**Kick-off: six-axis industrial robot arm on a pedestal**

Our customer supplies machine builders, who will fit this arm into their own milling and handling cells. They want it ready to bolt down, with its pedestal and a first tool: a small milling spindle (10 mm cutter, 6,000 r/min) that the arm can put down and pick up by itself, with the cutting forces measured at the tool. Plan for 1,500 a year. It is a mid-priced product: cost counts, but not ahead of a long life.

What it has to do:

- Carry 150 kg, tool included, with its centre of mass 300 mm out from the tool flange, at a reach of 3.20 m from the swivel axis to the wrist centre. Up to 40 kg of the builder's own equipment also rides on the arm.
- Move at 80°/s or more on the first three axes, and 100°/s or more on the wrist axes.
- Swing through at least 300° about the vertical. Turn the tool at least 300° each way with its cable connected, and with no loose cable near the cutter.
- Have no more than 1.5 minutes of arc of play at any wrist axis.
- Offer a tool flange to ISO 9409-1-160 with M12 threads.

What it has to fit:

- The arm's mounting face stands at least 1.1 m above the floor, to clear the work table.
- All fixed parts stay within 1.4 by 1.2 m in plan.
- The whole delivery weighs less than 2.5 t, for the builders' cranes.
- Drives and stop circuit sit in a separate cabinet (3 x 400 V), which another team supplies.

Conditions and care:

- Coolant, chips, 5 to 45 °C. Motors, gears and electronics to IP67.
- Axis positions survive six months without mains.
- With the drives stopped, one person can release any axis to free somebody trapped.
- The builders' own fitters change the oil without taking out a drive.

Processes and suppliers are open.

---

## What 3.20 m asks of the joints

The shoulder sits 320 mm ahead of the swivel axis, the lower arm is 1,280 long, and the wrist centre lies 1,592.5 ahead of and 200 above the elbow axis. With the lower arm leaning 85°, the level reach is 320 + 1,280 sin 85° + √(1,592.5² + 200²) = 3,200 mm.

Stretched out there with the tool pointing down, 150 kg puts 150 × 9.81 × 2.88 = 4.2 kN m on the shoulder. The arm's own weight adds about 8.5, which makes 12.7 kN m; a level tool adds up to 0.74 more. At the wrist the load's centre is 200 + 300 mm out: 0.74 kN m on the bend and roll axes.

## The choices that shape the arm

| Choice | Option | At the brief's limits | Result |
|---|---|---|---|
| Shoulder's 12.7 kN m | Drive alone | 12,700 / (200 × 0.85) = 75 N m held by the motor | Loses: the motor that suits axes 1 and 3 holds only 46 N m, and the reducer would have to carry all 12.7 kN m |
| | Counterweight | 7.2 kN m at 0.6 m is 1.2 t | Loses: breaks the 2.5 t limit |
| | Spring balancer | 32.3 kN on a 223 mm lever gives 7.2 kN m | Chosen |
| Wrist motors | Behind the elbow, with concentric shafts | Saves about 0.2 kN m at the elbow | Loses: the shafts fill the bore that the cables need |
| | In the wrist | Forearm stays hollow | Chosen |
| Tool cable | Free loop | About 0.9 m of slack by the cutter | Loses |
| | Spring reel | 1 m of travel, always taut | Chosen |

The lower arm hangs on the shoulder reducer on one side only. A fork would need a second, aligned bearing where motor 2 and the moving cables now are.

## A spring that helps only when the arm leans

The balancer's eye pin runs at 230 mm about the shoulder. With the arm upright it lies in line with the balancer's trunnions, so the pull makes no torque. Leaning to 85° draws the rod out by 248 mm. Three nested springs give 80 N/mm together: 12.5 kN upright, 32 kN at the end. The middle one sees 8 × 11.6 kN × 223 / (π × 21³) × 1.14 = 810 MPa, so all three are chrome-silicon, shot-peened and set solid.

## Six drives

| Axis | Needs, kN m | Motor × ratio × efficiency | Reducer allows | Rated |
|---|---|---|---|---|
| 1 swivel | acceleration only | 46 × 180 × 0.85 = 7.0 | 4.9 | 4.9 |
| 2 shoulder | 7.4 (estimate, 50 kg on the elbow) | 46 × 200 × 0.85 = 7.8 | 7.9 | 7.8 |
| 3 elbow | 5.46 (estimate) | 7.8 | 5.5 | 5.5 |
| 4 roll | 0.74 and own weight | 12 × 100.6 × 0.94 = 1.13 | own gears | 1.13 |
| 5 bend | 0.74 and own weight | 12 × 150 × 0.85 = 1.53 | 1.2 | 1.13 |
| 6 turn | none with the load centred | 7 × 95 × 0.85 = 0.57 | 0.6 | 0.57 |

The figures for reducers 2, 3 and 5 hold for an average of 10 r/min. Axes 1, 2, 3, 5 and 6 use bought cycloidal reducers, whose main bearings carry the links; on axis 5 a roller bearing in the second cheek shares the load. Axis 1's is hollow for the harness.

## Rolling the forearm with little play

Axis 4 needs a hole through its middle, so three spur stages drive a wheel round a 55 mm cable sleeve. Both countershafts lie in eccentric bushes, turned until the last two meshes have 0.02 mm of play. With 0.08 in the first mesh, the sum at the forearm is 0.9 minutes of arc.

Two preloaded taper bearings, 386 mm apart over their outer faces, carry the shaft. At rest about 4.8 kN m bends it at the front bearing: 41 MPa in the 128/104 mm section just behind.

## Cables past six moving joints

The harness twists where it rises through axis 1, lies still round the shoulder reducer, and bends in two free bows, at shoulder and elbow. Between them it runs inside the lower arm. It then goes down the forearm, where axis 4 twists it again.

The tool cable leaves the forearm through a slip ring and reel. An acetal fairlead points it at the force sensor's waist, where axis 6 winds it up. A flared bell turns it into the tool changer.

## Stops, brakes and memory

At the swivel drive's 12 kN m peak, the 45 mm stop pin at 302 mm takes 40 kN. The lug that it meets has a cast side that leans by 1.2°, so the first touch is near the pin's tip, up to 118 mm below its socket: 40,000 × 118 / (π × 45³ / 32) = 530 MPa in bending. The pin is of tough 42CrMo4, which yields at 650 MPa or more; a 35 mm pin would see 1,100 MPa and, bent far enough, let the arm swing past. The boss round it is 90 mm wide, which leaves 22.5 mm of iron on each side and about 180 MPa at the socket's mouth; a 70 mm boss would see 320 MPa. The lug is 48 mm wide at its top, as one of 58 mm would leave the pin only 0.4 mm at the ends of the 340°. The pin will still bend in a hit at speed, and is made to be replaced. Until it bends it pulls harder on its boss than the drive can, so a hit at full speed has to be tested on pin, boss and lug. Axes 2 and 3 stop on cast posts with polyurethane sleeves. Axes 4 to 6 have no hard stops and rely on the control's limits.

Six release buttons work only with a seventh held, from a supply that the stop contactors leave live. They sit about 1.84 m above the floor. So that an axis can't drop onto the person it should free, the release board opens the brakes of axes 2 to 6 only in short pulses, whose length has to be tested with 150 kg. Each pulse still lets a loaded axis sink a little, so a label beside the buttons says to prop or sling the arm first if somebody is under it. A 17 Ah lithium battery keeps the turn counts of all six axes.

## Making 1,500 a year

| Pieces | Material | Process and what it asks |
|---|---|---|
| Base, frame, arm, housings, forearm, balancer can and lid | Ductile iron | Sand cast; 1.2° draft on most walls, 4 mm stock on most machined faces |
| Gear and wrist covers, elbow cap | Aluminium A356 | Gravity die; faced rims |
| Shoulder dish | Aluminium 1050 | Spun |
| Gears, pinion shafts | 16MnCr5 | Turned, hobbed, case-hardened, ground |
| Rod, eye pin, stop pin, tool flange | 42CrMo4 | Turned |
| Piston, rod guide | C45 | Forged, turned |
| Cradle arms; rod eye | S235; C45 | Flame-cut, bored |
| Brackets, hood, sump plate, board cover | S235 | Laser-cut, some bent |
| Gear plate, tool plate | Aluminium 6061-T6 | Laser-cut, then bored or tapped |
| Pedestal | S235 | Sawn and cut, welded |
| Tool adapter, post, clamp | Aluminium 6061-T6 | Turned or milled |

The reducer and motor seats of axes 2 and 3 are each bored in one clamping, so that they share an axis. The pedestal's four seats are cut after welding, so that they are level.

## Assembly and oil

Base, swivel reducer and frame go onto the pedestal as one unit. Motors 1 and 2, the balancer and the lower arm follow, then the elbow unit, extension, wrist and tool. The elbow unit, wrist and milling head are built on the bench. A jack screw in the balancer's lid pushes the rod out, so that the eye pin goes in unloaded. Axes 1 to 5 have oil plugs that are reached from outside; axis 1 drains through a pipe in the base's wall. Axis 6 is greased for life.

## Against the brief

| Target | Verdict |
|---|---|
| 3.20 m reach | Met: 3,200 mm |
| 150 kg there | On the bare tool flange to be tested; the elbow has under 1% in hand on estimated weights, and needs a larger reducer if they come out higher. Through the force sensor missed, until a stronger one is sized and fitted |
| 40 kg on the arm | To be tested; 7.4 of 7.8 kN m at the shoulder with 50 kg on the elbow housing. The elbow drive has no room for it further out, so the buyer has to confirm that place |
| 80 and 100°/s | Met: slowest are 90 and 120°/s |
| 300° swing | Met: 340° |
| Tool turn with cable | Range met: 360° each way, kept taut by the reel; cable life to be tested |
| 1.5 minutes of play | Axis 4 calculated at 0.9 for the teeth alone, its bearings' clearance still to be added; axes 5 and 6 to be tested |
| ISO flange | Met: eleven M12 on a 160 mm circle |
| Height, plan | Height met: 1,310 mm; plan 1,187 × 1,040 mm, still to be checked with the tool stand |
| Under 2.5 t | Met: 2,105 kg, partly estimated, leaving 395 kg for the tool stand |
| Spindle, tool exchange | 6,000 r/min met; exchange missed for want of a tool stand: it must carry the head by its tool plate and let the changer unlock only there, and its shape and its place within 1.4 × 1.2 m have to be worked out. The bought changer takes 200 kg; the exchange then has to be tested |
| Force measurement | Provided; accuracy to be tested with the stronger sensor |
| IP67, 5 to 45 °C | To be tested; cable ways hold only sheathed cables, and drain |
| Six months' memory | 17 Ah / 2 mA = 8,500 h; current to be tested |
| Axis release | Buttons, pulses and label provided; length of the pulses to be tested; a released axis can sink, and whether one person can prop and release it alone has to be tried |
| Oil change | Met: plugs on axes 1 to 5, axis 6 greased |
| Mid price | Not costed; suppliers' prices have to be asked before release |
| Long life | Not shown: wear of gears and bearings, and fatigue of the balancer springs at 310 to 810 MPa, have to be worked out for a duty that the buyer must name |
| Bolting down | Four 26 mm holes in each foot; anchors have to be sized for an emergency stop at full reach |

Weak spots that stay open:

- The axis 5 reducer's rating needs the supplier's data sheet.
- The tool cable bends to 35 mm in the bell, only 3.5 diameters where moving cables usually need 7.5, and is a wearing part. A cable approved for that bend has to be found; a wider bell alone won't do, as the fairlead and the reel bend it to 50 and 55 mm. Its pull of up to 35 N also leaves an error in the measured force, which has to be calibrated out.
- A full 150 kg puts 1,471 N × 0.245 m = 360 N m on the 400 N m force sensor at rest. Until it is replaced, heavy handling tools must be bolted straight to the tool flange: without the sensor the changer doesn't fit its adapter, and the tool cable has nothing to wind round. As an emergency stop adds to the 360 N m and a broken sensor drops its load, a stronger one must be fitted, sized for that stop; it will cost more and may be longer or wider, so bell, fairlead and reel have to be checked with it.
- The large castings' machined edges need deburring by hand.

The model that follows has neither the stronger sensor nor the tool stand. The sensor, the cable's bend, the suppliers' prices and the tests of stop pin and brake pulses hold up its release; the tool stand can come later, but before the first delivery.

design.py (build123d, millimetres) builds the pieces and their assembly, and ends with product, the parts list, where each made piece names the folder of its shop programs. Its other words: bodies: what moves as one, the first standing still; joins: how the copies of a body hold; joints: a tree, each at 0 in the pose drawn; holds_by: the pair that keeps a setting, or hand, or load; loops: pins that close a linkage; couples: gears, screws, belts and cables; springs: their two ends; cables: drawn only; order: each copy with the way it comes from, and how far; show: about six seconds of the product at work; stands: false if it is held, hung or bolted down; mounted: what a wall, door or bench holds; yearly: how many are made in a year; spec: the ratings, loads, sizes and flows of such a product; turn: leaves its place by turning; drives: what moves each axis; tools: tool points with their payload. Part 1 of 5:

FILE: design.py
"""Six-axis industrial robot, 150 kg at 3.20 m, on its welded pedestal, with a milling spindle on a tool changer."""
import math
from bisect import bisect
from functools import cache
from itertools import accumulate
from typing import NamedTuple

from build123d import *


# ------------------------------------------------------------------ axes and pose
BASE_Z = 1310  # the base's underside above the floor
SHOULDER_X, SHOULDER_Z = 320, 780
LOWER_ARM, ELBOW_RISE, FOREARM, WRIST_REACH = 1280, 200, 1592.5, 200
POSE = {"swivel": -4, "shoulder": 29, "elbow": 39, "roll": 0, "bend": 22, "turn": 0}  # from the upright zero pose
RANGE = {"swivel": (-170, 170), "shoulder": (-65, 85), "elbow": (-180, 70), "roll": (-300, 300), "bend": (-130, 130), "turn": (-360, 360)}

FLOOR = Location()
BASE = Pos(0, 0, BASE_Z)
SWIVEL = BASE * Rot(0, 0, POSE["swivel"])
SHOULDER = SWIVEL * Pos(SHOULDER_X, 0, SHOULDER_Z) * Rot(0, POSE["shoulder"], 0)
ELBOW = SHOULDER * Pos(0, 0, LOWER_ARM) * Rot(0, POSE["elbow"], 0) * Pos(0, 0, ELBOW_RISE)  # origin on axis 4, over axis 3
WRIST = ELBOW * Pos(FOREARM, 0, 0)
TILT = WRIST * Rot(0, POSE["bend"], 0)
TOOL = TILT * Pos(WRIST_REACH, 0, 0) * Rot(0, 90, 0) * Rot(0, 0, 180)  # z out of the tool flange, x along the spindle

UP, DOWN = Vector(0, 0, 1), Vector(0, 0, -1)
FAR, NEAR = Vector(0, 1, 0), Vector(0, -1, 0)
FRONT, REAR = Vector(1, 0, 0), Vector(-1, 0, 0)

# ------------------------------------------------------------------ shop standards
# Socket screws are of class 12.9. All threads take locking compound, which also seals those that open into oil;
# the metal faces round each oil space, and those under every cover, hatch and lid, take flange sealant
DRAFT = 1.2  # on sand castings
STOCK = 4  # on their machined faces
RIDGE, RIDGE_DRAFT = 6, 1.05  # on those that cross the parting: the stock there, from which they slope away
PITCH = {3: 0.5, 4: 0.7, 5: 0.8, 6: 1, 8: 1.25, 10: 1.5, 12: 1.75, 16: 2, 24: 3}
TAP_DRILL = {3: 2.5, 4: 3.3, 5: 4.2, 6: 5, 8: 6.8, 10: 8.5, 12: 10.2, 16: 14, 24: 21}
PLUG_THREAD = {10: (1, 8), 16: (1.5, 10)}  # DIN 906 taper plugs, which seal in the thread: pitch, length
CLEARANCE = {3: 3.4, 4: 4.5, 5: 5.5, 6: 6.6, 8: 9, 10: 11, 12: 13.5, 16: 17.5, 24: 25}
HEAD = {3: 5.5, 4: 7, 5: 8.5, 6: 10, 8: 13, 10: 16, 12: 18, 16: 24}  # ISO 4762
SOCKET = {3: 2.5, 4: 3, 5: 4, 6: 5, 8: 6, 10: 8, 12: 10, 16: 14}
COUNTERBORE = {5: 10, 6: 11, 8: 15, 10: 18, 12: 20, 16: 26}
COUNTERSUNK_HEAD = 2.24  # ISO 10642, in diameters
KEY = {14: (5, 3, 2.3), 20: (6, 3.5, 2.8), 24: (8, 4, 3.3), 30: (8, 4, 3.3)}  # DIN 6885: width, depth in the shaft, depth in the hub
PLAY = 0.04  # off a spigot that slides into its seat
TIGHT = 0.03  # on a shaft that is pressed into a made hub
WIDE_PLAY = 0.25  # off the spigot of a lid or cap
SNUG = 0.02  # between a bearing or a bush and what it is pressed into
K5 = 0.01  # on a small shaft, under a bearing
S6 = 0.04  # on a countershaft, under a wheel whose torque reverses
CHROME = 0.02  # the hard chrome on a ground face
CLAMP_HOLE = 9  # through a casting: takes a fixture screw, and later drains it or takes a cable tie
# Mastering: each axis has two reamed holes, one in each link. At its zero a gauge pin goes through both (axes 1 to 3),
# or a gauge with two pins drops into both (axes 4 to 6); the resolver's reading there is stored
ZERO_D = 10


# ------------------------------------------------------------------ places and outlines
def plane(at, way):
    return Plane(Vector(at), (0, 1, 0) if abs(Vector(way).X) > 0.9 else FRONT - Vector(way) * Vector(way).X, way)


def on(at, way, turn=0):
    """The place of a piece whose z axis points along way."""
    return Location(plane(at, way)) * Rot(0, 0, turn)


def point(place, *p):
    return (place * Pos(*p)).position


def heading(place, way):
    return point(place, *way) - place.position


def polar(r, angle, about=(0, 0)):
    return about[0] + r * math.cos(math.radians(angle)), about[1] + r * math.sin(math.radians(angle))


def ring(place, pcd, count, start=0, z=0):
    return [point(place, *polar(pcd / 2, start + k * 360 / count), z) for k in range(count)]


def corners(x, y):
    return [(-x, -y), (x, -y), (x, y), (-x, y)]


def rounded(*polygon):
    """The corner circles of a polygon (x, y, radius) that runs counter-clockwise."""
    circles = []
    for a, b, c in zip(polygon[-1:] + polygon[:-1], polygon, polygon[1:] + polygon[:1]):
        u, v = (Vector(*p[:2]) - Vector(*b[:2]) for p in (a, c))
        u, v = u.normalized(), v.normalized()
        centre = Vector(*b[:2]) + (u + v) * (b[2] / abs(u.cross(v).Z))
        circles.append((centre.X, centre.Y, math.copysign(b[2], v.cross(u).Z)))
    return circles


def radial(about, angle, *polygon, way=1):
    """Likewise for corners (out along a radius at this angle, across it, radius); way -1 mirrors them about the radius."""
    return rounded(*((*polar(way * across, angle + 90, polar(out, angle, about)), r) for out, across, r in polygon[::way]))


def oblong(x0, x1, y0, y1, r):
    return rounded((x0, y0, r), (x1, y0, r), (x1, y1, r), (x0, y1, r))


def grown(circles, by):
    return [(x, y, r + by) for x, y, r in circles]


def flipped(circles):
    """An outline as seen from its other side."""
    return [(x, -y, r) for x, y, r in circles[::-1]]


def arcs(circles):
    """A belt runs counter-clockwise round circles (x, y, r), and outside those with r < 0: each circle with the angles at which the belt meets and leaves it."""
    normals = []
    for (x0, y0, r0), (x1, y1, r1) in zip(circles, circles[1:] + circles[:1]):
        normals.append(math.degrees(math.atan2(y1 - y0, x1 - x0) - math.acos((r0 - r1) / math.hypot(x1 - x0, y1 - y0))))
    return [(c, a, a + (b - a) % 360 if c[2] > 0 else a - (a - b) % 360) for c, a, b in zip(circles, normals[-1:] + normals[:-1], normals)]


def outline(circles):
    if len(circles) == 1:
        return Face(Wire.make_circle(circles[0][2], Plane((*circles[0][:2], 0))))
    bows = [[polar(c[2], t, c) for t in (a, (a + b) / 2, b)] for c, a, b in arcs(circles)]
    corner = lambda p: [Edge.make_three_point_arc(*p)] if p[0] != p[2] else []
    return Face(Wire([e for p, q in zip(bows, bows[1:] + bows[:1]) for e in (*corner(p), Edge.make_line(p[2], q[0]))]))


def spun(profile, place=FLOOR):
    return place * Solid.revolve(Face(Wire.make_polygon([(r, 0, z) for r, z in profile])), 360, Axis.Z)


def prism(circles, base, height, taper=0, edge=0):
    """An outline raised from a plane, with draft and a rounded top edge."""
    with BuildPart() as block:
        extrude(outline(circles), height, dir=UP, taper=taper)
        if edge:
            fillet(block.edges().group_by(Axis.Z)[-1], edge)
    return Location(base) * block.part.solid()


def slab(circles, y0, y1, edge=0, draft=DRAFT):
    """A side outline (x, z) drawn both ways from the parting y = 0."""
    sides = [prism(c, plane((0, 0, 0), way), h, draft, edge) for c, way, h in ((circles, NEAR, -y0), (flipped(circles), FAR, y1)) if h]
    return sides[0].fuse(*sides[1:]) if sides[1:] else sides[0]


def roof(a, b, along="X", reach=500):
    """What lies between two faces that stand square to the parting y = 0, and so lean in by the draft."""
    lean = reach * math.tan(math.radians(RIDGE_DRAFT))
    shape = [(a, 0), (a + lean, -reach), (b - lean, -reach), (b, 0), (b - lean, reach), (a + lean, reach)]
    points = [(u, y, -2 * reach) if along == "X" else (-2 * reach, y, u) for u, y in shape]
    return Solid.extrude(Face(Wire.make_polygon(points)), (UP if along == "X" else FRONT) * 4 * reach)


def cone(at, way, d, height, draft=3):
    """A cast boss, or a cast recess seen from its mouth."""
    return Solid.make_cone(d / 2, d / 2 - height * math.tan(math.radians(draft)), height, plane(at, way))


# ------------------------------------------------------------------ machined features: way points out of the metal
class Holes(NamedTuple):
    at: list
    way: Vector
    d: float
    depth: float
    kind: str = "drill"  # or "tap", "ream"
    through: bool = False
    sunk: tuple = (0, 0)  # counterbore: diameter, depth
    over: float = 0  # metal that may stand above the mouth
    fine: float = 0  # the pitch of a fine thread
    onward: float = 0  # the tap drill goes on to this depth
    countersink: float = 0  # its diameter, at 90 degrees

    @property
    def pitch(self):
        return self.fine or PITCH[self.d]

    @property
    def core(self):
        return self.d - self.fine if self.fine else TAP_DRILL[self.d]

    @property
    def drilled(self):
        return self.onward or self.depth + (0 if self.through else 2 * self.pitch if self.kind == "tap" else 2 if self.kind == "ream" else 0)

    def within(self, place):
        return self._replace(at=[point(place.inverse(), *p) for p in self.at], way=heading(place.inverse(), self.way))

    def solids(self):
        r, (wide, deep) = self.d / 2, self.sunk
        mouth = [(wide / 2, self.over), (wide / 2, -deep), (r, -deep)] if deep else [(r, self.over)]
        if self.countersink:
            mouth = [(self.countersink / 2, 0), (r, r - self.countersink / 2)]
        pilot = self.core / 2 if self.kind == "tap" else r
        foot = [(r, -self.depth), (pilot, -self.depth)] if pilot < r and not self.through else []
        tool = spun([(0, self.over), *mouth, *foot, (r if self.through else pilot, -self.drilled), (0, -self.drilled)])
        return [on(p, self.way) * tool for p in self.at]


def ports(at, way, wall, d=10, **more):
    """Holes through a wall, tapped for taper plugs."""
    pitch, length = PLUG_THREAD[d]
    thick = wall > 2 * length
    return Holes(at, way, d, length + 3 if thick else wall, "tap", not thick, fine=pitch, onward=wall * thick, **more)


def zero_hole(at, way, depth, through=False, over=0):
    return Holes([at], way, ZERO_D, depth, "ream", through, over=over)


class Seat(NamedTuple):
    """A round face or bore."""
    at: tuple
    way: Vector
    d: float
    depth: float = 0
    over: float = 0  # stock above the face or mouth
    cored: float = 0  # the hole that is there already
    lead: float = 0  # lead-in chamfer
    island: float = 0  # a spigot that is left standing
    fine: bool = False  # a fit without a lead-in

    def solids(self):
        r, inner = self.d / 2, self.island / 2 or self.cored / 4
        mouth = [(r + self.lead, self.over), (r, -self.lead)] if self.lead else [(r, self.over)]
        return [spun([(inner, self.over), *mouth, (r, -self.depth), (inner, -self.depth)], on(self.at, self.way))]


class LeadIn(NamedTuple):
    """The chamfer at the far mouth of a bore that is cut from its other end."""
    at: tuple
    way: Vector
    d: float
    lead: float = 1

    def solids(self):
        return [spun([(0, 0), (self.d / 2 + self.lead, 0), (self.d / 2, -self.lead), (0, -self.lead)], on(self.at, self.way))]


class Flat(NamedTuple):
    """A face or pocket inside an outline that is drawn on plane(at, way)."""
    at: tuple
    way: Vector
    circles: list
    over: float
    band: float = 0  # a rim: only so wide a strip holds metal

    def solids(self):
        return [prism(self.circles, plane(self.at, self.way), self.over)]


class Slot(NamedTuple):
    """A slot with finished flanks, between the centres of its two round ends."""
    ends: list
    way: Vector
    width: float
    depth: float

    def solids(self):
        mouth = plane(self.ends[0], self.way)
        circles = [(p.X, p.Y, self.width / 2) for p in map(mouth.to_local_coords, self.ends)]
        return [prism(circles, mouth.offset(-self.depth), self.depth)]


class Screws(NamedTuple):
    """Socket screws across a joint face; way points to their heads."""
    link: Location
    at: list
    way: Vector
    m: int
    grip: float
    length: int
    sunk: float = 0

    def clear(self, over=0):
        top = self.grip + self.sunk
        return Holes([Vector(p) + self.way * top for p in self.at], self.way, CLEARANCE[self.m], top, "drill", True, (COUNTERBORE.get(self.m), self.sunk), over)

    def tapped(self, through=0):
        return Holes([Vector(p) for p in self.at], self.way, self.m, through or math.ceil(self.length - self.grip + 1.5 * PITCH[self.m]), "tap", bool(through))

    def places(self):
        return [self.link * on(Vector(p) + self.way * self.grip, self.way) for p in self.at]


class Dowels(NamedTuple):
    """ISO 2338 pins, half their length to each side of a joint face; way points to the piece that slides on."""
    link: Location
    at: list
    way: Vector
    d: int
    length: int

    def pressed(self):
        return Holes(self.at, self.way, self.d, self.length / 2, "ream")

    def sliding(self, through=0):
        return Holes(self.at, -self.way, self.d + 0.05, through or self.length / 2 + 1, "ream", bool(through))

    def slots(self, centre, through=0):
        """Beside a pilot or pin that centres, a pin only sets the angle: it enters a slot that runs 1 mm each way along the radius."""
        way, depth = (self.way, through + 0.5) if through else (-self.way, self.length / 2 + 1)
        ends = lambda p: [p + self.way * through + (p - Vector(centre)).normalized() * s for s in (-1, 1)]
        return [Slot(ends(Vector(p)), way, self.d + 0.05, depth) for p in self.at]

    def hole_and_slot(self, place, through=0):
        """For a pair of pins, in the plate that lies at this place."""
        first, second = (self._replace(at=[point(place.inverse(), *p)], way=heading(place.inverse(), self.way)) for p in self.at)
        return first.sliding(through), *second.slots(first.at[0], through)

    def places(self):
        return [self.link * on(Vector(p) - self.way * self.length / 2, self.way) for p in self.at]


class Round(NamedTuple):
    """A turned shape along z: steps of (diameter, up to z) from start, with all outer corners chamfered."""
    start: float
    outside: list
    inside: list = ()
    edge: float = 0.5

    @property
    def end(self):
        return self.outside[-1][1]

    def line(self, inside=False):
        steps, way = (self.inside, 1) if inside else (self.outside, -1)
        line, beyond = [], way * math.inf
        for k, (d, z1) in enumerate(steps):
            z0, r = steps[k - 1][1] if k else self.start, d / 2
            rises = [way * ((steps[j][0] if 0 <= j < len(steps) else beyond) - d) / 2 for j in (k - 1, k + 1)]
            c0, c1 = (min(self.edge, rise) if rise > 0.2 and d else 0 for rise in rises)
            line += [(r + way * c0, z0), (r, z0 + c0), (r, z1 - c1), (r + way * c1, z1)]
        return list(dict.fromkeys(line))

    def profile(self):
        bore = self.line(inside=True) if self.inside else [(0, self.start), (0, self.end)]
        return self.line() + bore[::-1]


class Gear(NamedTuple):
    module: float
    teeth: int
    z0: float
    z1: float
    ground: float = 0  # what is off the thickness of a tooth with ground flanks

    @property
    def pitch(self):
        return self.module * self.teeth

    @property
    def tip(self):
        return self.pitch + 2 * self.module

    @property
    def backlash(self):
        return self.ground or 0.05 * self.module


def turned(shape, place=FLOOR, mode=Mode.ADD):
    """Revolves a Round, or a list of (r, z), about z."""
    section = Face(Wire.make_polygon([(r, 0, z) for r, z in (shape.profile() if isinstance(shape, Round) else shape)]))
    revolve(place * section, Axis.Z.located(place), mode=mode)


def listed(features):
    """The single features in lists of them, and in the named cuts of a set-up."""
    if isinstance(features, (list, dict)):
        return [f for group in (features.values() if isinstance(features, dict) else features) for f in listed(group)]
    return [features]


def machine(*features):
    if features:
        add([solid for feature in listed(list(features)) for solid in feature.solids()], mode=Mode.SUBTRACT)


def hobbed(gear):
    """Cuts involute teeth of 20 degrees into the blank, with a tooth on +x."""
    base, root, tip = gear.pitch / 2 * math.cos(math.radians(20)), gear.pitch / 2 - 1.25 * gear.module, gear.tip / 2 + 0.1
    involute = lambda r: math.degrees(math.tan(a := math.acos(min(base / r, 1))) - a)
    half = lambda r: 90 / gear.teeth + math.degrees(gear.backlash / gear.pitch) + involute(r) - involute(gear.pitch / 2)
    low, edges = max(base, root), []
    for k in range(gear.teeth):
        middle, next_middle = (k + 0.5) * 360 / gear.teeth, (k + 1.5) * 360 / gear.teeth
        left, right = ([polar(r, middle + s * half(r)) for r in (root, *(low + (tip - low) * f for f in (0, 0.1, 0.35, 0.65, 1)))] for s in (-1, 1))
        edges += [Edge.make_spline([Vector(p) for p in flank[1:]]) for flank in (left, right)]
        edges += [Edge.make_line(*flank[:2]) for flank in (left, right) if low > root]
        edges += [Edge.make_line(left[0], right[0]), Edge.make_line(right[-1], polar(tip, next_middle - half(tip)))]
    gaps = Face(Wire.make_circle(tip + 1), [Wire(edges)])
    extrude(Pos(0, 0, gear.z0) * gaps, gear.z1 - gear.z0, dir=UP, mode=Mode.SUBTRACT)


def keyway(d, z0, z1):
    width, _, deep = KEY[d]
    with Locations((0, 0, z0)):
        Box(d / 2 + deep, width, z1 - z0, align=(Align.MIN, Align.CENTER, Align.MIN), mode=Mode.SUBTRACT)


def meshed(gear, centre, mate, mate_centre, mate_turn):
    """The turn at which a gear's teeth stand in the gaps of its mate; centres in the plane of both."""
    toward = math.degrees(math.atan2(centre[1] - mate_centre[1], centre[0] - mate_centre[0]))
    return toward + 180 + ((toward - mate_turn) * mate.teeth + 180) % 360 / gear.teeth


def section(x, y0, y1, z0, z1, n, mid, slope):
    """The outline across X at x: y0 to y1 wide at height mid, z0 to z1 high; n is 2 for an ellipse, 6 for nearly square."""
    y, half, edges = (y0 + y1) / 2, (y1 - y0) / 2, []
    for high in (z1 - mid, z0 - mid):
        lean = min(slope * abs(high), 0.6 * half)
        turns = [k * math.pi / 400 for k in range(401)]
        rise = [abs(math.sin(t)) ** (2 / n) if 0 < k < 400 else 0 for k, t in enumerate(turns)]
        fine = [Vector(x, y + (half - lean * r) * math.copysign(abs(math.cos(t)) ** (2 / n), math.cos(t)), mid + high * r) for t, r in zip(turns, rise)]
        run = [0, *accumulate((b - a).length for a, b in zip(fine, fine[1:]))]
        spots = [(bisect(run, s := run[-1] * k / 16) - 1, s) for k in range(1, 16)]
        points = [fine[0], *(fine[i] + (fine[i + 1] - fine[i]) * ((s - run[i]) / (run[i + 1] - run[i])) for i, s in spots), fine[-1]]
        ways = [Vector(0, -lean, way * high).normalized() * (run[-1] / 16) for way in (1, -1)]
        edges.append(Edge.make_spline(points, ways, parameters=list(range(17)), scale=False))
    return Wire(edges)


def even(rows, count):
    """Rows at even steps, on curves that pass through the given ones and never overshoot them."""
    steps = [math.hypot(b[0] - a[0], max(abs(v - u) for u, v in zip(a[1:5], b[1:5]))) for a, b in zip(rows, rows[1:])]
    rates = [[(v - u) / h for u, v in zip(a, b)] for a, b, h in zip(rows, rows[1:], steps)]
    slopes = [rates[0], *([2 * p * q / (p + q) if p * q > 0 else 0 for p, q in zip(a, b)] for a, b in zip(rates, rates[1:])), rates[-1]]
    out = []
    for i in range(count):
        s, k = i * sum(steps) / (count - 1), 0
        while k < len(steps) - 1 and s > steps[k]:
            s, k = s - steps[k], k + 1
        t, h = s / steps[k], steps[k]
        out.append([(1 + 2 * t) * (1 - t) ** 2 * a + t * (1 - t) ** 2 * h * p + t * t * (3 - 2 * t) * b + t * t * (t - 1) * h * q for a, b, p, q in zip(rows[k], rows[k + 1], slopes[k], slopes[k + 1])])
    return out


def body(rows, mid, at, wall=0, count=24, draft=3):
    """A smooth solid along X through rows (x, y0, y1, z0, z1, n), parted at z = mid; with wall, the room inside it."""
    rows = even([(x, y0 + wall, y1 - wall, z0 + wall, z1 - wall, n) for x, y0, y1, z0, z1, n in rows], count)
    return Solid.make_loft([at * section(*r, mid, math.tan(math.radians(draft))) for r in rows])


# ------------------------------------------------------------------ bought units
class Motor(NamedTuple):
    """An AC servo motor with brake and resolver: flange face on z = 0, shaft along +z, socket on +x."""
    name: str
    square: float
    corner: float  # diameter over the flange's corners
    across: float  # flats of the octagonal body
    flange: float
    pcd: float
    m: int
    screw: int
    pilot: float
    shaft: int
    nose: float  # length of the shaft
    length: float
    socket_z: float
    grams: tuple  # case, stator, rotor, bearing, brake, resolver, cap

    def z(self, share):
        return -round(share * self.length)

    def screws(self, link, place):
        return Screws(link, ring(place, self.pcd, 4, 45), heading(place, DOWN), self.m, self.flange, self.screw)

    def seat(self, place, cored=0):
        return Seat(place.position, heading(place, DOWN), self.pilot, PILOT_DEPTH + 1, cored=cored, lead=1)

    def bore(self, place, wall):
        """The seat as cut right through its wall from the reducer's side, in one clamping with the reducer's own."""
        return Seat(point(place, 0, 0, wall), heading(place, UP), self.pilot, wall + STOCK + 1, fine=True)

    def lead_in(self, place):
        return LeadIn(place.position, heading(place, DOWN), self.pilot)

    def plug(self, place):
        return place * on((self.across / 2 - SOCKET_DEPTH, 0, self.socket_z), FRONT)


PILOT_DEPTH, SOCKET_DEPTH, SEAL_CORD = 6, 4, 2.5
PLUG_SIZE = (42, 22, 26)
LARGE_MOTOR = Motor("AC servo motor 180 frame, 7.5 kW, 46 N m at standstill, 115 N m peak, 3000 r/min, with 24 V brake of 75 N m and resolver", 180, 232, 172, 18, 200, 12, 35, 130, 24, 66, 300, -195, (6800, 10500, 6700, 200, 3100, 200, 430))
WRIST_MOTOR = Motor("AC servo motor 110 frame, 2.8 kW, 12 N m, 30 N m peak, 3000 r/min, with 24 V brake and resolver", 110, 150, 104, 12, 130, 8, 25, 95, 14, 44, 230, -80, (2200, 3000, 1900, 60, 950, 200, 180))
SHORT_MOTOR = Motor("AC servo motor 110 frame short, 2 kW, 7 N m, 18 N m peak, 3000 r/min, with 24 V brake, resolver and plug-in flying lead", 110, 150, 104, 12, 130, 8, 25, 95, 14, 44, 185, -97, (1850, 2300, 1480, 48, 700, 200, 160))
# shares of a motor's length, from the flange: front shield, stator, rear shield, brake, end of the case
SHIELD, STATOR_END, REAR_SHIELD, BRAKE_END, CASE_END = 0.08, 0.6, 0.68, 0.82, 0.84


def plug_socket(place):
    with Locations(place):
        Box(PLUG_SIZE[0] - SNUG, PLUG_SIZE[1] - SNUG, SOCKET_DEPTH, align=(Align.CENTER, Align.CENTER, Align.MIN), mode=Mode.SUBTRACT)


def make_motor_case(motor):
    bore, journal = 0.42 * motor.across, motor.shaft + 3
    with BuildPart() as case:
        with BuildSketch():
            Rectangle(motor.square, motor.square)
            Circle(motor.corner / 2, mode=Mode.INTERSECT)
            with PolarLocations(motor.pcd / 2, 4, 45):
                Circle(CLEARANCE[motor.m] / 2, mode=Mode.SUBTRACT)
        extrude(amount=-motor.flange)
        with BuildSketch():
            RegularPolygon(motor.across / 2, 8, major_radius=False, rotation=22.5)
        extrude(amount=motor.z(CASE_END))
        groove = motor.pilot - 1.6 * SEAL_CORD
        turned(Round(0, [(motor.pilot - PLAY, 1.2), (groove, 4.6), (motor.pilot - PLAY, PILOT_DEPTH)], edge=0.3))
        turned([(0, PILOT_DEPTH), (motor.shaft / 2 + 0.5, PILOT_DEPTH), (motor.shaft / 2 + 0.5, -4), (journal, -4), (journal, motor.z(SHIELD)), (bore, motor.z(SHIELD)), (bore, motor.z(STATOR_END)),
                (journal, motor.z(STATOR_END)), (journal, motor.z(REAR_SHIELD)), (bore, motor.z(REAR_SHIELD)), (bore, motor.z(CASE_END)), (0, motor.z(CASE_END))], mode=Mode.SUBTRACT)
        plug_socket(motor.plug(FLOOR))
    return case.part


def make_motor_stator(motor):
    z0, z1, r = motor.z(STATOR_END) + 2, motor.z(SHIELD) - 2, 0.42 * motor.across
    with BuildPart() as stator:  # laminations between two winding heads
        turned(Round(z0, [(1.8 * r, z0 + 14), (2 * r, z1 - 14), (1.8 * r, z1)], [(1.3 * r, z0 + 14), (1.2 * r, z1 - 14), (1.3 * r, z1)], 0.3))
    return stator.part


def make_motor_rotor(motor):
    magnets, journal, (width, _, high) = 0.5 * motor.across - 1, motor.shaft + 6, KEY[motor.shaft]
    disc = motor.z(REAR_SHIELD) - 8
    with BuildPart() as rotor:  # resolver rotor, brake disc, magnets and keyed shaft
        turned(Round(6 - motor.length, [(journal, disc), (0.7 * motor.across, disc + 5), (journal, motor.z(STATOR_END) + 16), (magnets, motor.z(SHIELD) - 16), (journal, -4.5), (motor.shaft, motor.nose)]))
        with Locations((0, 0, motor.nose - 2)):
            Box(motor.shaft / 2 + high - 0.3, width, motor.shaft, align=(Align.MIN, Align.CENTER, Align.MAX))
    return rotor.part


def make_motor_bearing(motor):
    with BuildPart() as bearing:
        turned(Round(0, [(2 * motor.shaft + 6, -4 - motor.z(SHIELD))], [(motor.shaft + 6 + PLAY, -4 - motor.z(SHIELD))]))
    return bearing.part


def make_motor_brake(motor):
    with BuildPart() as brake:  # spring-applied: coil body and armature behind the disc
        turned(Round(motor.z(BRAKE_END), [(0.84 * motor.across, motor.z(REAR_SHIELD) - 8.2)], [(motor.shaft + 12, motor.z(REAR_SHIELD) - 8.2)]))
    return brake.part


def make_motor_resolver(motor):
    with BuildPart() as resolver:
        turned(Round(4 - motor.length, [(55, 24 - motor.length)], [(motor.shaft + 7, 24 - motor.length)]))
    return resolver.part


def make_motor_cap(motor):
    with BuildPart() as cap:
        turned(Round(-motor.length, [(0.8 * motor.across, motor.z(CASE_END) - 6), (0.96 * motor.across, motor.z(CASE_END))], [(0, 4 - motor.length), (0.8 * motor.across - 8, motor.z(CASE_END))], 2))
    return cap.part


def motor_bearings(motor, place):
    return [place * Pos(0, 0, motor.z(share)) for share in (SHIELD, REAR_SHIELD)]


def make_o_ring(bore, cord):
    with BuildPart() as o_ring:
        Torus((bore + cord) / 2, cord / 2)
    return o_ring.part


def make_plug():
    with BuildPart() as plug:  # keyed, latching: power and brake on one side, resolver on the other
        with BuildSketch():
            RectangleRounded(*PLUG_SIZE[:2], 3)
        extrude(amount=PLUG_SIZE[2])
        chamfer(plug.edges().group_by(Axis.Z)[-1], 1.5)
    return plug.part


class Reducer(NamedTuple):
    """A two-stage cycloidal reducer: the back of its case flange on z = 0, output toward +z; teeth and lobes aren't drawn."""
    name: str
    od: float
    spigot: float
    carrier: float
    back: float
    flange: float
    nose: float  # front end of the case
    front: float  # output face
    pilot: float
    case_bolts: tuple  # count, thread, circle
    out_bolts: tuple  # count, thread, circle, and their pitch if they pass through the carrier's posts
    input: float  # diameter of the input gear
    cranks: float  # radius of the three crankshafts' circle
    grams: tuple  # case, main bearing, seal, carrier, disc, crankshaft, input

    @property
    def levels(self):
        """From the back: spur gears, rear carrier plate, two discs, front carrier plate."""
        length, gears = self.back + self.front, max(self.out_bolts[1] + 2, 11)
        return list(accumulate([-self.back, gears, round(0.17 * length), round(0.11 * length), round(0.11 * length)]))

    @property
    def race(self):
        return round(self.carrier + 0.6 * (self.spigot - self.carrier))

    @property
    def bearing_width(self):
        return self.levels[2] - self.levels[1] - 6

    def case_ring(self, place, z=0):
        return ring(place, self.case_bolts[2], self.case_bolts[0], 180 / self.case_bolts[0], z)

    def out_ring(self, place):
        count, _, pcd, pitch = self.out_bolts
        if not pitch:
            return ring(place, pcd, count, 180 / count, self.front)
        return [point(place, *polar(pcd / 2, post + (k - (count / 3 - 1) / 2) * pitch), self.front) for post in (60, 180, 300) for k in range(count // 3)]

    def case_screws(self, link, place, length):
        return Screws(link, self.case_ring(place), heading(place, UP), self.case_bolts[1], self.flange, length)

    def through_screws(self, link, place, length):
        return Screws(link, self.out_ring(place), heading(place, DOWN), self.out_bolts[1], self.front - self.levels[1], length)

    def out_screws(self, link, place, grip, length, sunk=0):
        return Screws(link, self.out_ring(place), heading(place, UP), self.out_bolts[1], grip, length, sunk)

    def out_seat(self, place, cored=0, depth=PILOT_DEPTH):
        return Seat(point(place, 0, 0, self.front), heading(place, DOWN), self.pilot, depth, cored=cored, lead=1)

    def crank_places(self, place):
        return [place * Pos(*polar(self.cranks, a)) for a in (0, 120, 240)]


ECCENTRIC, RING_PINS = 1.2, 40
REDUCER_1 = Reducer("hollow cycloidal reducer, 4900 N m, ratio 37.5", 540, 464, 384, 30, 25, 60, 90, 270, (24, 16, 500), (15, 16, 316, 12), 120, 125, (26000, 2600, 150, 36000, 5400, 2000, 7800))
REDUCER_2 = Reducer("cycloidal reducer, 7000 N m at 15 r/min, 7900 at 10, 17500 peak, ratio 200", 395, 353, 300, 50, 35, 103, 118, 120, (24, 12, 375), (18, 16, 232, 0), 40, 84, (20500, 2600, 85, 52000, 6600, 2200, 330))
REDUCER_3 = Reducer("cycloidal reducer, 4900 N m at 15 r/min, 5500 at 10, 12250 peak, ratio 200", 325, 284, 240, 45, 25, 60, 70, 100, (24, 12, 305), (18, 12, 190, 0), 40, 68, (10600, 1100, 60, 26500, 3100, 900, 330))
REDUCER_5 = Reducer("cycloidal reducer, 1200 N m at 10 r/min, 2700 peak, ratio 59", 224, 194, 166, 9, 12, 44, 56, 60, (12, 8, 209), (9, 10, 114, 19), 20, 38, (2350, 160, 30, 6300, 700, 260, 170))
REDUCER_6 = Reducer("cycloidal reducer with motor flange, 600 N m, ratio 95", 192, 154, 124, 19, 15, 39, 45, 50, (12, 8, 174), (12, 8, 80, 0), 24, 35, (2500, 130, 25, 3600, 390, 155, 75))
LOBE_NOTCH = 36  # the case of reducer 1 is notched for its screw heads


def make_reducer_case(unit):
    _, _, discs, _, plate = unit.levels
    pins = unit.carrier / 2 + 0.2 * (unit.spigot - unit.carrier)
    with BuildPart() as case:
        rim = unit.nose if unit is REDUCER_1 else unit.flange
        spigot = unit.spigot - PLAY
        outside = [(spigot, 0), (unit.od, rim)] + [(spigot, unit.nose)] * (rim < unit.nose)
        turned(Round(-unit.back, outside, [(unit.race, discs), (2 * pins, plate), (unit.race, unit.nose)], 1))
        with Locations((0, 0, discs + 1)), PolarLocations(pins, RING_PINS):
            Cylinder(unit.carrier / 70, plate - discs - 2, align=(Align.CENTER, Align.CENTER, Align.MIN))
        if rim > unit.flange:
            with BuildSketch(Plane.XY.offset(unit.flange)):
                with PolarLocations(unit.od / 2 + 6, unit.case_bolts[0], 180 / unit.case_bolts[0]):
                    SlotOverall(88, LOBE_NOTCH)
            extrude(amount=rim, mode=Mode.SUBTRACT)
        machine(unit.case_screws(FLOOR, FLOOR, 0).clear())
    return case.part


def carrier_posts(unit, play=0):
    inner, outer = 0.3 * unit.carrier - play, 0.45 * unit.carrier + play
    with BuildSketch() as posts:
        for middle in (60, 180, 300):
            Polygon((0, 0), *(polar(unit.carrier, middle + a) for a in (-30 - play, 30 + play)), align=None)
        Circle(outer, mode=Mode.INTERSECT)
        Circle(inner, mode=Mode.SUBTRACT)
    return posts.sketch


def make_reducer_carrier(unit, *holes):
    _, rear, discs, _, plate = unit.levels
    bore = unit.input + (PLAY if unit.out_bolts[3] else 2)
    shoulder, seat = (unit.carrier + unit.race) / 2, plate + 1 + unit.bearing_width + PLAY
    with BuildPart() as carrier:  # two plates, bolted together through three posts, with a shoulder behind each main bearing
        turned(Round(rear, [(shoulder, discs - 1 - unit.bearing_width - PLAY), (unit.carrier, discs - 1)], [(bore, discs - 1)]))
        top = unit.front + PILOT_DEPTH - 1
        inside = [(bore, top)] if unit is REDUCER_1 else [(bore, unit.front - 8), (0, top)]
        turned(Round(plate + 1, [(unit.carrier, seat), (shoulder, seat + 1.8), (unit.carrier, unit.front), (unit.pilot - PLAY, top)], inside, 0.5))
        extrude(Pos(0, 0, discs - 1) * carrier_posts(unit), plate - discs + 2, dir=UP)
        with Locations(*unit.crank_places(Pos(0, 0, rear))):
            Cylinder(unit.carrier / 20, plate + 5 - rear, align=(Align.CENTER, Align.CENTER, Align.MIN), mode=Mode.SUBTRACT)
        machine(*holes)
    return carrier.part


def make_reducer_disc(unit):
    """One of two that stand half a turn apart: the second is the first, turned over."""
    _, _, discs, middle, _ = unit.levels
    with BuildPart() as disc:
        with BuildSketch(Plane.XY.offset(0.5)):
            with Locations((0, ECCENTRIC)):
                Circle(unit.carrier * (1 / 2 - 1 / 70) + 0.2 * (unit.spigot - unit.carrier) - ECCENTRIC - 0.3)
                Circle(unit.input / 2 + 2.5, mode=Mode.SUBTRACT)
                with PolarLocations(unit.cranks, 3):
                    Circle(unit.carrier / 13, mode=Mode.SUBTRACT)
            add(carrier_posts(unit, 1.5), mode=Mode.SUBTRACT)
        extrude(amount=middle - discs - 1)
    return disc.part


def disc_places(unit, place):
    return [place * Pos(0, 0, unit.levels[3]) * Rot(flip, 0, 0) for flip in (0, 180)]


def make_reducer_crank(unit):
    back, rear, discs, middle, plate = unit.levels
    with BuildPart() as crank:  # spur gear at its pitch circle, journals, two eccentrics with their needle bearings
        turned(Round(back + 1, [(2 * unit.cranks - unit.input - 0.6, rear - 1), (unit.carrier / 10, plate + 5)]))
        for side in (1, -1):
            with BuildSketch(Plane.XY.offset(middle)), Locations((0, side * ECCENTRIC)):
                Circle(unit.carrier / 13)
            extrude(amount=side * (middle - discs - 0.5))
    return crank.part


def make_reducer_bearing(unit):
    with BuildPart() as bearing:  # angular contact
        turned(Round(0, [(unit.race, unit.bearing_width)], [(unit.carrier + PLAY, unit.bearing_width)], 1))
    return bearing.part


def reducer_bearings(unit, place):
    return [place * Pos(0, 0, unit.levels[2] - 1) * Rot(180, 0, 0), place * Pos(0, 0, unit.levels[4] + 1)]


def make_lip_seal(shaft, bore, width):
    with BuildPart() as seal:
        r, outer = shaft / 2 + PLAY / 2, bore / 2
        turned([(r, 0), (r + 1.2, 0), (r + 2.2, width - 1.5), (outer - 1.5, width - 1.5), (outer - 1.5, 0), (outer, 0), (outer, width), (r + 1, width), (r, 1)])
    return seal.part


def make_reducer_seal(unit):
    return make_lip_seal(unit.carrier, unit.race, 5)


GRUB = {24: (6, 8), 14: (5, 5)}  # thread and length of the set screw that holds a keyed gear on a motor's shaft
GRUB_Z = PILOT_DEPTH + 10  # its place in a bought input gear


def grub_hole(shaft, hub, z):
    return Holes([(0, hub / 2, z)], FAR, GRUB[shaft][0], (hub - shaft) / 2 + 1, "tap", True)


def grub(shaft, z):
    return on((0, shaft / 2 + GRUB[shaft][1], z), FAR)


def make_input_gear(unit, motor):
    """Comes with the reducer, bored, keyed and tapped for the motor's shaft."""
    with BuildPart() as gear:
        turned(Round(PILOT_DEPTH + 4, [(unit.input, motor.nose)], [(motor.shaft, motor.nose)]))
        keyway(motor.shaft, 0, motor.nose)
        machine(grub_hole(motor.shaft, unit.input, GRUB_Z))
    return gear.part


def make_screw(m, length):
    with BuildPart() as screw:  # ISO 4762
        turned([(0, -length), (m / 2 - 0.1 * min(m, 6), -length), (m / 2, 0.1 * min(m, 6) - length), (m / 2, 0), (HEAD[m] / 2, 0), (HEAD[m] / 2, 0.9 * m), (HEAD[m] / 2 - 0.1 * m, m), (0, m)])
        with BuildSketch(Plane.XY.offset(m)):
            RegularPolygon(SOCKET[m] / 2, 6, major_radius=False)
        extrude(amount=-0.55 * m, mode=Mode.SUBTRACT)
    return screw.part


def make_countersunk_screw(m, length):
    head = COUNTERSUNK_HEAD * m / 2
    with BuildPart() as screw:  # ISO 10642
        turned([(0, -length), (0.4 * m, -length), (m / 2, 0.1 * m - length), (m / 2, m / 2 - head), (head, 0), (0, 0)])
        with BuildSketch():
            RegularPolygon(0.3 * m, 6, major_radius=False)
        extrude(amount=-0.4 * m, mode=Mode.SUBTRACT)
    return screw.part


def make_hexagon(flats, height, bore=0, shank=0, length=0):
    """A nut, or a bolt with its head on z = 0."""
    with BuildPart() as part:
        with BuildSketch():
            RegularPolygon(flats / 2, 6, major_radius=False)
        extrude(amount=height)
        turned([(0, 0), (0.58 * flats, 0), (0.58 * flats, height - 0.05 * flats), (flats / 2 - 0.2, height), (0, height)], mode=Mode.INTERSECT)
        if bore:
            Cylinder(bore / 2, 2 * height, mode=Mode.SUBTRACT)
        if shank:
            turned([(0, 0), (0, -length), (shank / 2 - 0.6, -length), (shank / 2, 0.6 - length), (shank / 2, 0)])
    return part.part


def make_ring(bore, outside, width, edge=0.3):
    """A washer, bush, bearing ring or, without a bore, a pin; it stands on z = 0."""
    with BuildPart() as part:
        turned(Round(0, [(outside, width)], [(bore, width)] if bore else (), edge))
    return part.part


def make_bearing_ring(size, outer):
    bore, outside, width = size
    split = bore + 0.32 * (outside - bore)
    return make_ring(split + PLAY, outside, width) if outer else make_ring(bore, split, width)


def make_taper_ring(size, outer):
    """Cone with its rollers, or cup; the cone's back face is on z = 0."""
    bore, outside, width = size
    large, small = outside / 2 - 4, outside / 2 - 10
    with BuildPart() as part:
        if outer:
            turned([(large + PLAY, 7), (outside / 2, 7), (outside / 2, width), (small + PLAY, width)])
        else:
            turned([(bore / 2, 1), (bore / 2 + 1, 0), (small - 3, 0), (large, 7), (small + 0.72, width - 3), (bore / 2 + 5, width - 3), (bore / 2 + 5, width), (bore / 2, width)])
    return part.part


def make_key(d, length):
    width = KEY[d][0]
    with BuildPart() as key:  # DIN 6885 A, lying on z = 0
        with BuildSketch():
            SlotOverall(length, width)
        extrude(amount=min(width, 7))
    return key.part


def make_set_screw(m, length):
    with BuildPart() as screw:  # ISO 4026
        turned([(0, -length), (m / 2 - 0.6, -length), (m / 2, 0.6 - length), (m / 2, 0), (0, 0)])
        with BuildSketch():
            RegularPolygon(m / 4, 6, major_radius=False)
        extrude(amount=-0.6 * m, mode=Mode.SUBTRACT)
    return screw.part


def make_taper_plug(d):
    return make_set_screw(d, PLUG_THREAD[d][1])  # its taper of 1 : 16 isn't drawn


# ------------------------------------------------------------------ pedestal: welded steel, anchored through its feet
STAND_X, STAND_W, STAND_D = -15, 960, 860
SLEEVE_T, TOP_T, FOOT_T = 20, 45, 25
STAND_TOP = BASE_Z - SLEEVE_T - TOP_T
LEG_W, LEG_D, LEG_WALL = 180, 130, 20
TOP_RAIL, LOW_RAIL = (80, 120, 8), (60, 100, 5)  # width, height, wall
LOW_RAIL_Z = 415
LONG_RAIL, CROSS_RAIL = STAND_W - 2 * LEG_W, STAND_D - 2 * LEG_WALL
FOOT_W, FOOT_D, FOOT_OUT = 285, 260, (100, 90)
FOOT_OUTLINE = oblong(-FOOT_W / 2, FOOT_W / 2, -FOOT_D / 2, FOOT_D / 2, 6)
ANCHOR_X, ANCHOR_Y, ANCHOR_D = 98, 85, 26
# the inner anchor stands in the middle of the leg's channel, where its washer and a socket have room
ANCHOR_HOLES = [(FOOT_W / 2 - FOOT_OUT[0] - LEG_W / 2, -ANCHOR_Y), *corners(ANCHOR_X, ANCHOR_Y)[1:]]
TOP_OUTLINE = oblong(STAND_X - 505, STAND_X + 505, -445, 445, 25)
TOP_EDGE = 1.5  # chamfer on both flame-cut edges
BASE_BOLTS, SPARE_BOLTS = corners(245, 310), corners(325, 310)
SLEEVE_D, SLEEVE_IN, SLEEVE_PAD = 45, 12, 1.5
TOP_EYES = Holes([(STAND_X + x, y, TOP_T) for x, y in corners(330, 130)], UP, 10, TOP_T, "tap", True)  # for fixture screws
TOP_BOLTS = Holes([(x, y, TOP_T - SLEEVE_IN - 1) for x, y in BASE_BOLTS], UP, 24, TOP_T - SLEEVE_IN - 1, "tap", True)
TOP_CUTS = {"sleeve pads": [Seat((x, y, TOP_T), UP, 80, SLEEVE_PAD) for x, y in BASE_BOLTS],  # level with each other, as they are cut after welding
            "sleeve seats": [Seat((x, y, TOP_T - SLEEVE_PAD), UP, SLEEVE_D, SLEEVE_IN + 1 - SLEEVE_PAD, lead=1) for x, y in BASE_BOLTS]}
GUIDE_SLEEVE = Round(-SLEEVE_IN, [(SLEEVE_D - PLAY, -SLEEVE_PAD), (76, SLEEVE_T), (SLEEVE_D - PLAY, SLEEVE_T + SLEEVE_IN)], [(26, SLEEVE_T + SLEEVE_IN)], 1)

FOOT_PLACES = [Pos(STAND_X + x, y, FOOT_T * (x * y < 0)) * Rot(180 * (y < 0), 180 * (x < 0), 0)  # two of the four lie turned over
               for x, y in corners(STAND_W / 2 + FOOT_OUT[0] - FOOT_W / 2, STAND_D / 2 + FOOT_OUT[1] - FOOT_D / 2)]
LEG_PLACES = [Pos(STAND_X + x, y, FOOT_T) * Rot(0, 0, 180 * (y > 0)) for x, y in corners((STAND_W - LEG_W) / 2, STAND_D / 2)]


def rail_places(rail, z, cross):
    if cross:
        return [Pos(STAND_X + s * (STAND_W / 2 - LEG_WALL - rail[0] / 2), 0, z) * Rot(0, 0, 90) for s in (-1, 1)]
    return [Pos(STAND_X, s * (STAND_D - rail[0]) / 2, z) for s in (-1, 1)]


def make_foot():
    with BuildPart() as foot:
        with BuildSketch():
            add(outline(FOOT_OUTLINE))
            with Locations(*ANCHOR_HOLES):
                Circle(ANCHOR_D / 2, mode=Mode.SUBTRACT)
        extrude(amount=FOOT_T)
    return foot.part


def make_leg():
    with BuildPart() as leg:  # a channel, open toward the middle of the stand
        with BuildSketch():
            Rectangle(LEG_W, LEG_D, align=(Align.CENTER, Align.MIN))
            with Locations((0, LEG_WALL)):
                Rectangle(LEG_W - 2 * LEG_WALL, LEG_D, align=(Align.CENTER, Align.MIN), mode=Mode.SUBTRACT)
        extrude(amount=STAND_TOP - FOOT_T)
    return leg.part


def make_rail(size, length):
    width, height, wall = size
    with BuildPart() as rail:
        with BuildSketch(Plane.YZ):
            RectangleRounded(width, height, 2 * wall)
            RectangleRounded(width - 2 * wall, height - 2 * wall, wall, mode=Mode.SUBTRACT)
        extrude(amount=length / 2, both=True)
    return rail.part


def make_top_plate():
    with BuildPart() as plate:
        extrude(outline(TOP_OUTLINE), TOP_T, dir=UP)
        chamfer([edge for face in plate.faces().filter_by(Plane.XY) for edge in face.edges()], TOP_EDGE)
        machine(TOP_CUTS, TOP_BOLTS, TOP_EYES)
    return plate.part


def make_guide_sleeve():
    with BuildPart() as sleeve:
        turned(GUIDE_SLEEVE)
    return sleeve.part


# ------------------------------------------------------------------ base
BASE_D, BASE_SEAT, BASE_WALL, BASE_DECK = 648, 125, 14, 35
BASE_FOOT, FOOT_HIGH = (183, 377, 196, 360), 32
BASE_REAR, REAR_HALF, REAR_HIGH = -420, 252, 185
REAR_ROOM = oblong(BASE_REAR + BASE_WALL, -160, BASE_WALL - REAR_HALF, REAR_HALF - BASE_WALL, 50)
STOP_R, STOP_LUG, ZERO_1_Z = 302, (-342, -280, 24, 248), 232
REDUCER_1_AT = Pos(0, 0, BASE_SEAT)
REDUCER_1_SCREWS = REDUCER_1.case_screws(BASE, REDUCER_1_AT, 50)
SHEET_T, LID_T = 2, 4
LID_OUTLINE = oblong(-622, BASE_REAR + 45, -272, 272, 8)
LID_SCREWS = Screws(BASE, [(BASE_REAR + 28, y, REAR_HIGH) for y in (-200, -90, 90, 200)], UP, 8, LID_T, 16)
SKIRT_X, SKIRT_HALF, SKIRT_HIGH, SKIRT_R = (-590, BASE_REAR - 6), 264, 172, 2
SKIRT_AT = Pos(SKIRT_X[0], 0, REAR_HIGH - SKIRT_HIGH / 2)
ARCH_HALF, ARCH_HIGH = 140, 125  # the opening behind the connector plate
PANEL_AT = Pos(BASE_REAR, 0, -STOCK) * Rot(0, DRAFT, 0) * on((0, 0, 82), REAR, 180)  # on the rear wall, as it leans
PANEL_OUTLINE, PANEL_T = oblong(-175, 175, -72, 72, 8), 5
PANEL_SCREWS = Screws(BASE, [point(PANEL_AT, x, y) for x, y in corners(160, 56)], heading(PANEL_AT, UP), 6, PANEL_T, 12)
POWER_INLET, SIGNAL_INLET, EARTH_STUD = (-45, -8, 96, 48), (70, -8, 36, 36), (118, 22)  # centre and size of the cut-outs
INLET_LIP = 12
INLET_SCREWS = [Screws(BASE, [point(PANEL_AT, x + u, y + v, PANEL_T) for u, v in corners(w / 2 + 6, h / 2 + 6)], heading(PANEL_AT, UP), 4, 4, 8) for x, y, w, h in (POWER_INLET, SIGNAL_INLET)]
EARTH_SCREW = Screws(BASE, [point(PANEL_AT, *EARTH_STUD, 0)], heading(PANEL_AT, DOWN), 5, 1, 6)
PAN_OUTLINE = [(0, 0, BASE_D / 2 - 2), (-222, REAR_HALF + 26, -30), (BASE_REAR + 20, REAR_HALF - 20, 16), (BASE_REAR + 20, 20 - REAR_HALF, 16), (-222, -REAR_HALF - 26, -30)]
PAN_SCREWS = Screws(BASE, [(*polar(306, a), 0) for a in (-95, -55, 0, 55, 95)] + [(BASE_REAR + 22, y, 0) for y in (-228, 228)], DOWN, 6, SHEET_T, 12)
SUMP_Z, SUMP_D, SUMP_T, SUMP_SEAL = BASE_SEAT - BASE_DECK + STOCK, 530, 10, (75, 90, 8)  # closes the oil space of axis 1 from below
SUMP_AT = on((0, 0, SUMP_Z), DOWN)
SUMP_SCREWS = Screws(BASE, ring(SUMP_AT, REDUCER_1.case_bolts[2], 12), DOWN, 8, SUMP_T, 20)
SUMP_DOWELS = Dowels(BASE, ring(SUMP_AT, REDUCER_1.case_bolts[2], 2, 45), DOWN, 8, 20)  # centre the seal on the cable tube
SUMP_HOLE, SUMP_SLOT = SUMP_DOWELS.hole_and_slot(SUMP_AT, SUMP_T)
DRAIN_Y, DRAIN_DROP, ELBOW_SIZE, PIPE_LONG = 205, 16, (16, 14), 116  # the oil of axis 1 is led out through the base's far wall
SUMP_DRAIN = ports([(0, -DRAIN_Y, SUMP_T)], UP, SUMP_T)
DRAIN_ELBOW_AT = SUMP_AT * Pos(*SUMP_DRAIN.at[0])
DRAIN_Z = SUMP_Z - SUMP_T - DRAIN_DROP
DRAIN_PIPE_AT = on((0, DRAIN_Y + ELBOW_SIZE[1], DRAIN_Z), FAR)
ELBOW_PORT, PIPE_PORT = (ports([at], way, 9) for at, way in (((0, -ELBOW_SIZE[1], DRAIN_DROP), NEAR), ((0, 0, PIPE_LONG), UP)))
PAN_DRAINS = Holes([(x, 0, 0) for x in (-330, 200)], UP, 10, SHEET_T, through=True)
SUMP_SEAT = Seat((0, 0, SUMP_T), UP, SUMP_SEAL[1], SUMP_SEAL[2] + 0.5, cored=SUMP_SEAL[0] + 5, lead=0.5)
BASE_CLAMPS = Holes([(x, y, FOOT_HIGH + 3) for x, y in corners(345, 255)], UP, CLAMP_HOLE, FOOT_HIGH + 3 + STOCK, through=True)
FOOT_SPANS = [(*sorted((sx * BASE_FOOT[0], sx * BASE_FOOT[1])), *sorted((sy * BASE_FOOT[2], sy * BASE_FOOT[3]))) for sx, sy in corners(1, 1)]

BASE_UNDER = {"rim": Seat((0, 0, 0), DOWN, BASE_D + 44, over=RIDGE, cored=BASE_D - 66), "rear rim": Flat((0, 0, 0), DOWN, oblong(BASE_REAR - 2, -150, -REAR_HALF - 2, REAR_HALF + 2, 24), STOCK, band=46),
              "feet": [Flat((0, 0, 0), DOWN, grown(oblong(*span, 16), 2), STOCK) for span in FOOT_SPANS],
              "sleeve seats": [Seat((x, y, 0), DOWN, SLEEVE_D + 2 * (y > 0), SLEEVE_IN + 1, lead=1) for x, y in BASE_BOLTS if (x, y) != BASE_BOLTS[1]],  # one locates, two are relieved
              "sleeve slot": Flat((*BASE_BOLTS[1], SLEEVE_IN + 1), DOWN, [(x, 0, SLEEVE_D / 2) for x in (-1, 1)], SLEEVE_IN + 1)}  # clocks the base
BASE_SUMP = {"face for the sump plate": Seat(SUMP_AT.position, DOWN, SUMP_D + 6, over=STOCK + 2, cored=REDUCER_1.spigot - 14)}
BASE_ABOVE = {"reducer face": Seat((0, 0, BASE_SEAT), UP, REDUCER_1.od + 6, over=STOCK, cored=REDUCER_1.spigot - 14),
              "hood face": Flat((0, 0, REAR_HIGH), UP, oblong(BASE_REAR - 10, BASE_REAR + 50, -REAR_HALF - 10, REAR_HALF + 10, 12), STOCK),
              "spot faces": [Seat((x, y, FOOT_HIGH), UP, 50, over=3) for x, y in BASE_BOLTS + SPARE_BOLTS]}
BASE_BORE = {"reducer seat": Seat((0, 0, BASE_SEAT), UP, REDUCER_1.spigot, BASE_DECK + 1, cored=REDUCER_1.spigot - 14, lead=1)}
BASE_HOLES = [REDUCER_1_SCREWS.tapped(BASE_DECK), Holes([(x, y, FOOT_HIGH) for x, y in BASE_BOLTS + SPARE_BOLTS], UP, CLEARANCE[24], FOOT_HIGH, through=True),
              LID_SCREWS.tapped(BASE_WALL + 3), PANEL_SCREWS.tapped(BASE_WALL + 1), PAN_SCREWS.tapped(), SUMP_SCREWS.tapped(), SUMP_DOWELS.pressed(),
              Holes([(0, BASE_D / 2, DRAIN_Z)], FAR, CLEARANCE[16], BASE_WALL + 6, through=True), zero_hole((STOP_LUG[0], 0, ZERO_1_Z), REAR, 68, True)]


@cache
def base_skin():
    ground, (x0, x1, y0, y1) = Plane.XY.offset(-STOCK), BASE_FOOT
    with BuildPart() as skin:
        add(prism([(0, 0, BASE_D / 2)], ground, BASE_SEAT + 2 * STOCK, 2, 10))
        add(prism(oblong(BASE_REAR, -170, -REAR_HALF, REAR_HALF, 24), ground, REAR_HIGH + 2 * STOCK, DRAFT, 8))
        add(prism(oblong(*STOP_LUG[:2], -STOP_LUG[2] - 5, STOP_LUG[2] + 5, 14), ground, STOP_LUG[3] + STOCK, DRAFT, 6))
        add(spun([(0, BASE_SEAT + STOCK), (REDUCER_1.od / 2 + 5, BASE_SEAT + STOCK), (REDUCER_1.od / 2 + 9, 260), (0, 260)]), mode=Mode.SUBTRACT)
        for sx, sy in corners(1, 1):
            span = lambda a, b, c, d: (*sorted((sx * a, sx * b)), *sorted((sy * c, sy * d)))
            add(prism(oblong(*span(x0, x1, y0, y1), 16), ground, FOOT_HIGH + 3 + STOCK, 3, 4))
            add(prism(oblong(*span(x0 + 3, x0 + 31, y0, y1 - 3), 12), ground, BASE_SEAT - 4, 2, 6))
            add(prism(oblong(*span(x0, x1 - 14, y0 + 3, y0 + 31), 12), ground, BASE_SEAT - 4, 2, 6))
            for blend in ((136, 205, 250, 287), (240, 277, 154, 216)):  # from the ribs into the wall
                add(prism(oblong(*span(*blend), 8), ground, BASE_SEAT - 12, 2))
    return skin.part


@cache
def base_room():
    """Open underneath, to the reducer's seat and to the rear."""
    ground, inner = Plane.XY.offset(-STOCK), BASE_D / 2 - BASE_WALL
    bore = REDUCER_1.spigot / 2 - STOCK
    with BuildPart() as room:
        turned([(0, -STOCK), (inner - 16, -STOCK), (inner - 16, 20), (inner - 2, 34), (inner - 4, BASE_SEAT - BASE_DECK - 10), (inner - 14, BASE_SEAT - BASE_DECK), (bore, BASE_SEAT - BASE_DECK), (bore, BASE_SEAT + STOCK), (0, BASE_SEAT + STOCK)])
        add(prism(REAR_ROOM, ground, REAR_HIGH + STOCK - BASE_WALL, DRAFT, 8).cut(
            Solid.make_cylinder(REDUCER_1.od / 2 + 7 + BASE_WALL, 200, Plane.XY.offset(BASE_SEAT - BASE_DECK - 2))))
        add(prism(oblong(BASE_REAR - 10, BASE_REAR + 40, -ARCH_HALF, ARCH_HALF, 5), Plane.XY.offset(20), ARCH_HIGH - 20))
    return room.part


def make_base():
    with BuildPart() as base:
        add(base_skin())
        add(base_room(), mode=Mode.SUBTRACT)
        machine(BASE_CLAMPS, BASE_UNDER, BASE_SUMP, BASE_ABOVE, BASE_BORE, BASE_HOLES)
    return base.part


def make_sump_plate():
    with BuildPart() as plate:
        with BuildSketch():
            Circle(SUMP_D / 2)
            Circle(SUMP_SEAT.cored / 2, mode=Mode.SUBTRACT)
        extrude(amount=SUMP_T)
        machine(SUMP_SEAT, SUMP_DRAIN, SUMP_SCREWS.clear().within(SUMP_AT), SUMP_HOLE, SUMP_SLOT)
    return plate.part


def make_drain_elbow():
    wide, reach = ELBOW_SIZE
    with BuildPart() as elbow:
        with Locations((0, wide / 2, 0)):
            Box(wide, wide / 2 + reach, DRAIN_DROP + wide / 2, align=(Align.CENTER, Align.MAX, Align.MIN))
        turned(Round(-PLUG_THREAD[10][1], [(10, 1)]))
        machine(ELBOW_PORT, Holes([(0, 0, -PLUG_THREAD[10][1])], DOWN, 6, DRAIN_DROP + 11), ELBOW_PORT._replace(d=5, depth=reach, kind="drill"))
    return elbow.part


def make_drain_pipe():
    with BuildPart() as pipe:
        turned(Round(-PLUG_THREAD[10][1], [(10, 0), (13, PIPE_LONG - 1)]))
        add(Pos(0, 0, PIPE_LONG - 12) * make_hexagon(14, 12))
        machine(PIPE_PORT, PIPE_PORT._replace(d=6, depth=2 * PIPE_LONG, kind="drill"))
    return pipe.part


def make_base_pan():
    with BuildPart() as pan:  # closes the base from below
        extrude(Pos(0, 0, -SHEET_T) * outline(PAN_OUTLINE), SHEET_T, dir=UP)
        machine(PAN_SCREWS.clear(), PAN_DRAINS)
    return pan.part


def make_connector_plate():
    with BuildPart() as plate:
        with BuildSketch():
            add(outline(PANEL_OUTLINE))
            for x, y, w, h in (POWER_INLET, SIGNAL_INLET):
                with Locations((x, y)):
                    RectangleRounded(w, h, 3, mode=Mode.SUBTRACT)
        extrude(amount=PANEL_T)
        machine(PANEL_SCREWS.clear().within(PANEL_AT), *(s.tapped(PANEL_T).within(PANEL_AT) for s in (*INLET_SCREWS, EARTH_SCREW)))
    return plate.part


def make_inlet(cut_out):
    """A keyed, latching panel connector for a cable from the cabinet."""
    _, _, w, h = cut_out
    with BuildPart() as inlet:
        with BuildSketch():
            RectangleRounded(w + 2 * INLET_LIP, h + 2 * INLET_LIP, 5)
            with Locations(*corners(w / 2 + 6, h / 2 + 6)):
                Circle(CLEARANCE[4] / 2, mode=Mode.SUBTRACT)
        extrude(amount=4)
        with BuildSketch(Plane.XY.offset(-20)):
            RectangleRounded(w - 1, h - 1, 3)
        extrude(amount=50)
        with BuildSketch(Plane.XY.offset(30)):
            RectangleRounded(w - 8, h - 8, 2)
            with Locations((0, h / 2 - 5)):
                Rectangle(5, 5, mode=Mode.SUBTRACT)
        extrude(amount=-18, mode=Mode.SUBTRACT)
    return inlet.part


def make_hood_lid():
    with BuildPart() as lid:
        extrude(outline(LID_OUTLINE), LID_T, dir=UP)
        machine(LID_SCREWS.clear().within(Pos(0, 0, REAR_HIGH)))
    return lid.part


def make_hood_skirt():
    """Bent to a U and welded under the lid; the cabinet's cables come up inside it."""
    depth = SKIRT_X[1] - SKIRT_X[0]
    with BuildPart() as skirt:
        with BuildSketch():
            add(outline(oblong(0, 2 * depth, -SKIRT_HALF, SKIRT_HALF, SKIRT_R + SHEET_T)))
            add(outline(oblong(SHEET_T, 2 * depth, SHEET_T - SKIRT_HALF, SKIRT_HALF - SHEET_T, SKIRT_R)), mode=Mode.SUBTRACT)
            Rectangle(2 * depth, 3 * SKIRT_HALF, mode=Mode.INTERSECT)
        extrude(amount=SKIRT_HIGH / 2, both=True)
    return skirt.part


# ------------------------------------------------------------------ axis 1 gearing
NECK_D, NECK_Z, DECK_Z, ROOF_Z = 426, BASE_SEAT + REDUCER_1.front, 363, 336
PINION_1, WHEEL_1 = Gear(2.5, 20, 0, 30), Gear(2.5, 96, 0, 26)
MOTOR_1_XY = polar((PINION_1.pitch + WHEEL_1.pitch) / 2, 105)
MOTOR_1_AT = on((*MOTOR_1_XY, DECK_Z), DOWN, -105)
WHEEL_1_Z, HOLLOW_D = 301, 88
WHEEL_1_AT = Pos(0, 0, WHEEL_1_Z)
WHEEL_1_BLANK = Round(0, [(WHEEL_1.tip, WHEEL_1.z1)], [(REDUCER_1.input, 4), (HOLLOW_D, 14), (200, WHEEL_1.z1)], 1)
WHEEL_1_SCREWS = Screws(SWIVEL, ring(WHEEL_1_AT, 104, 6, 0, 4), UP, 8, 10, 25)
PINION_1_BLANK = Round(-16, [(40, 0), (PINION_1.tip, PINION_1.z1)], [(LARGE_MOTOR.shaft, PINION_1.z1)])
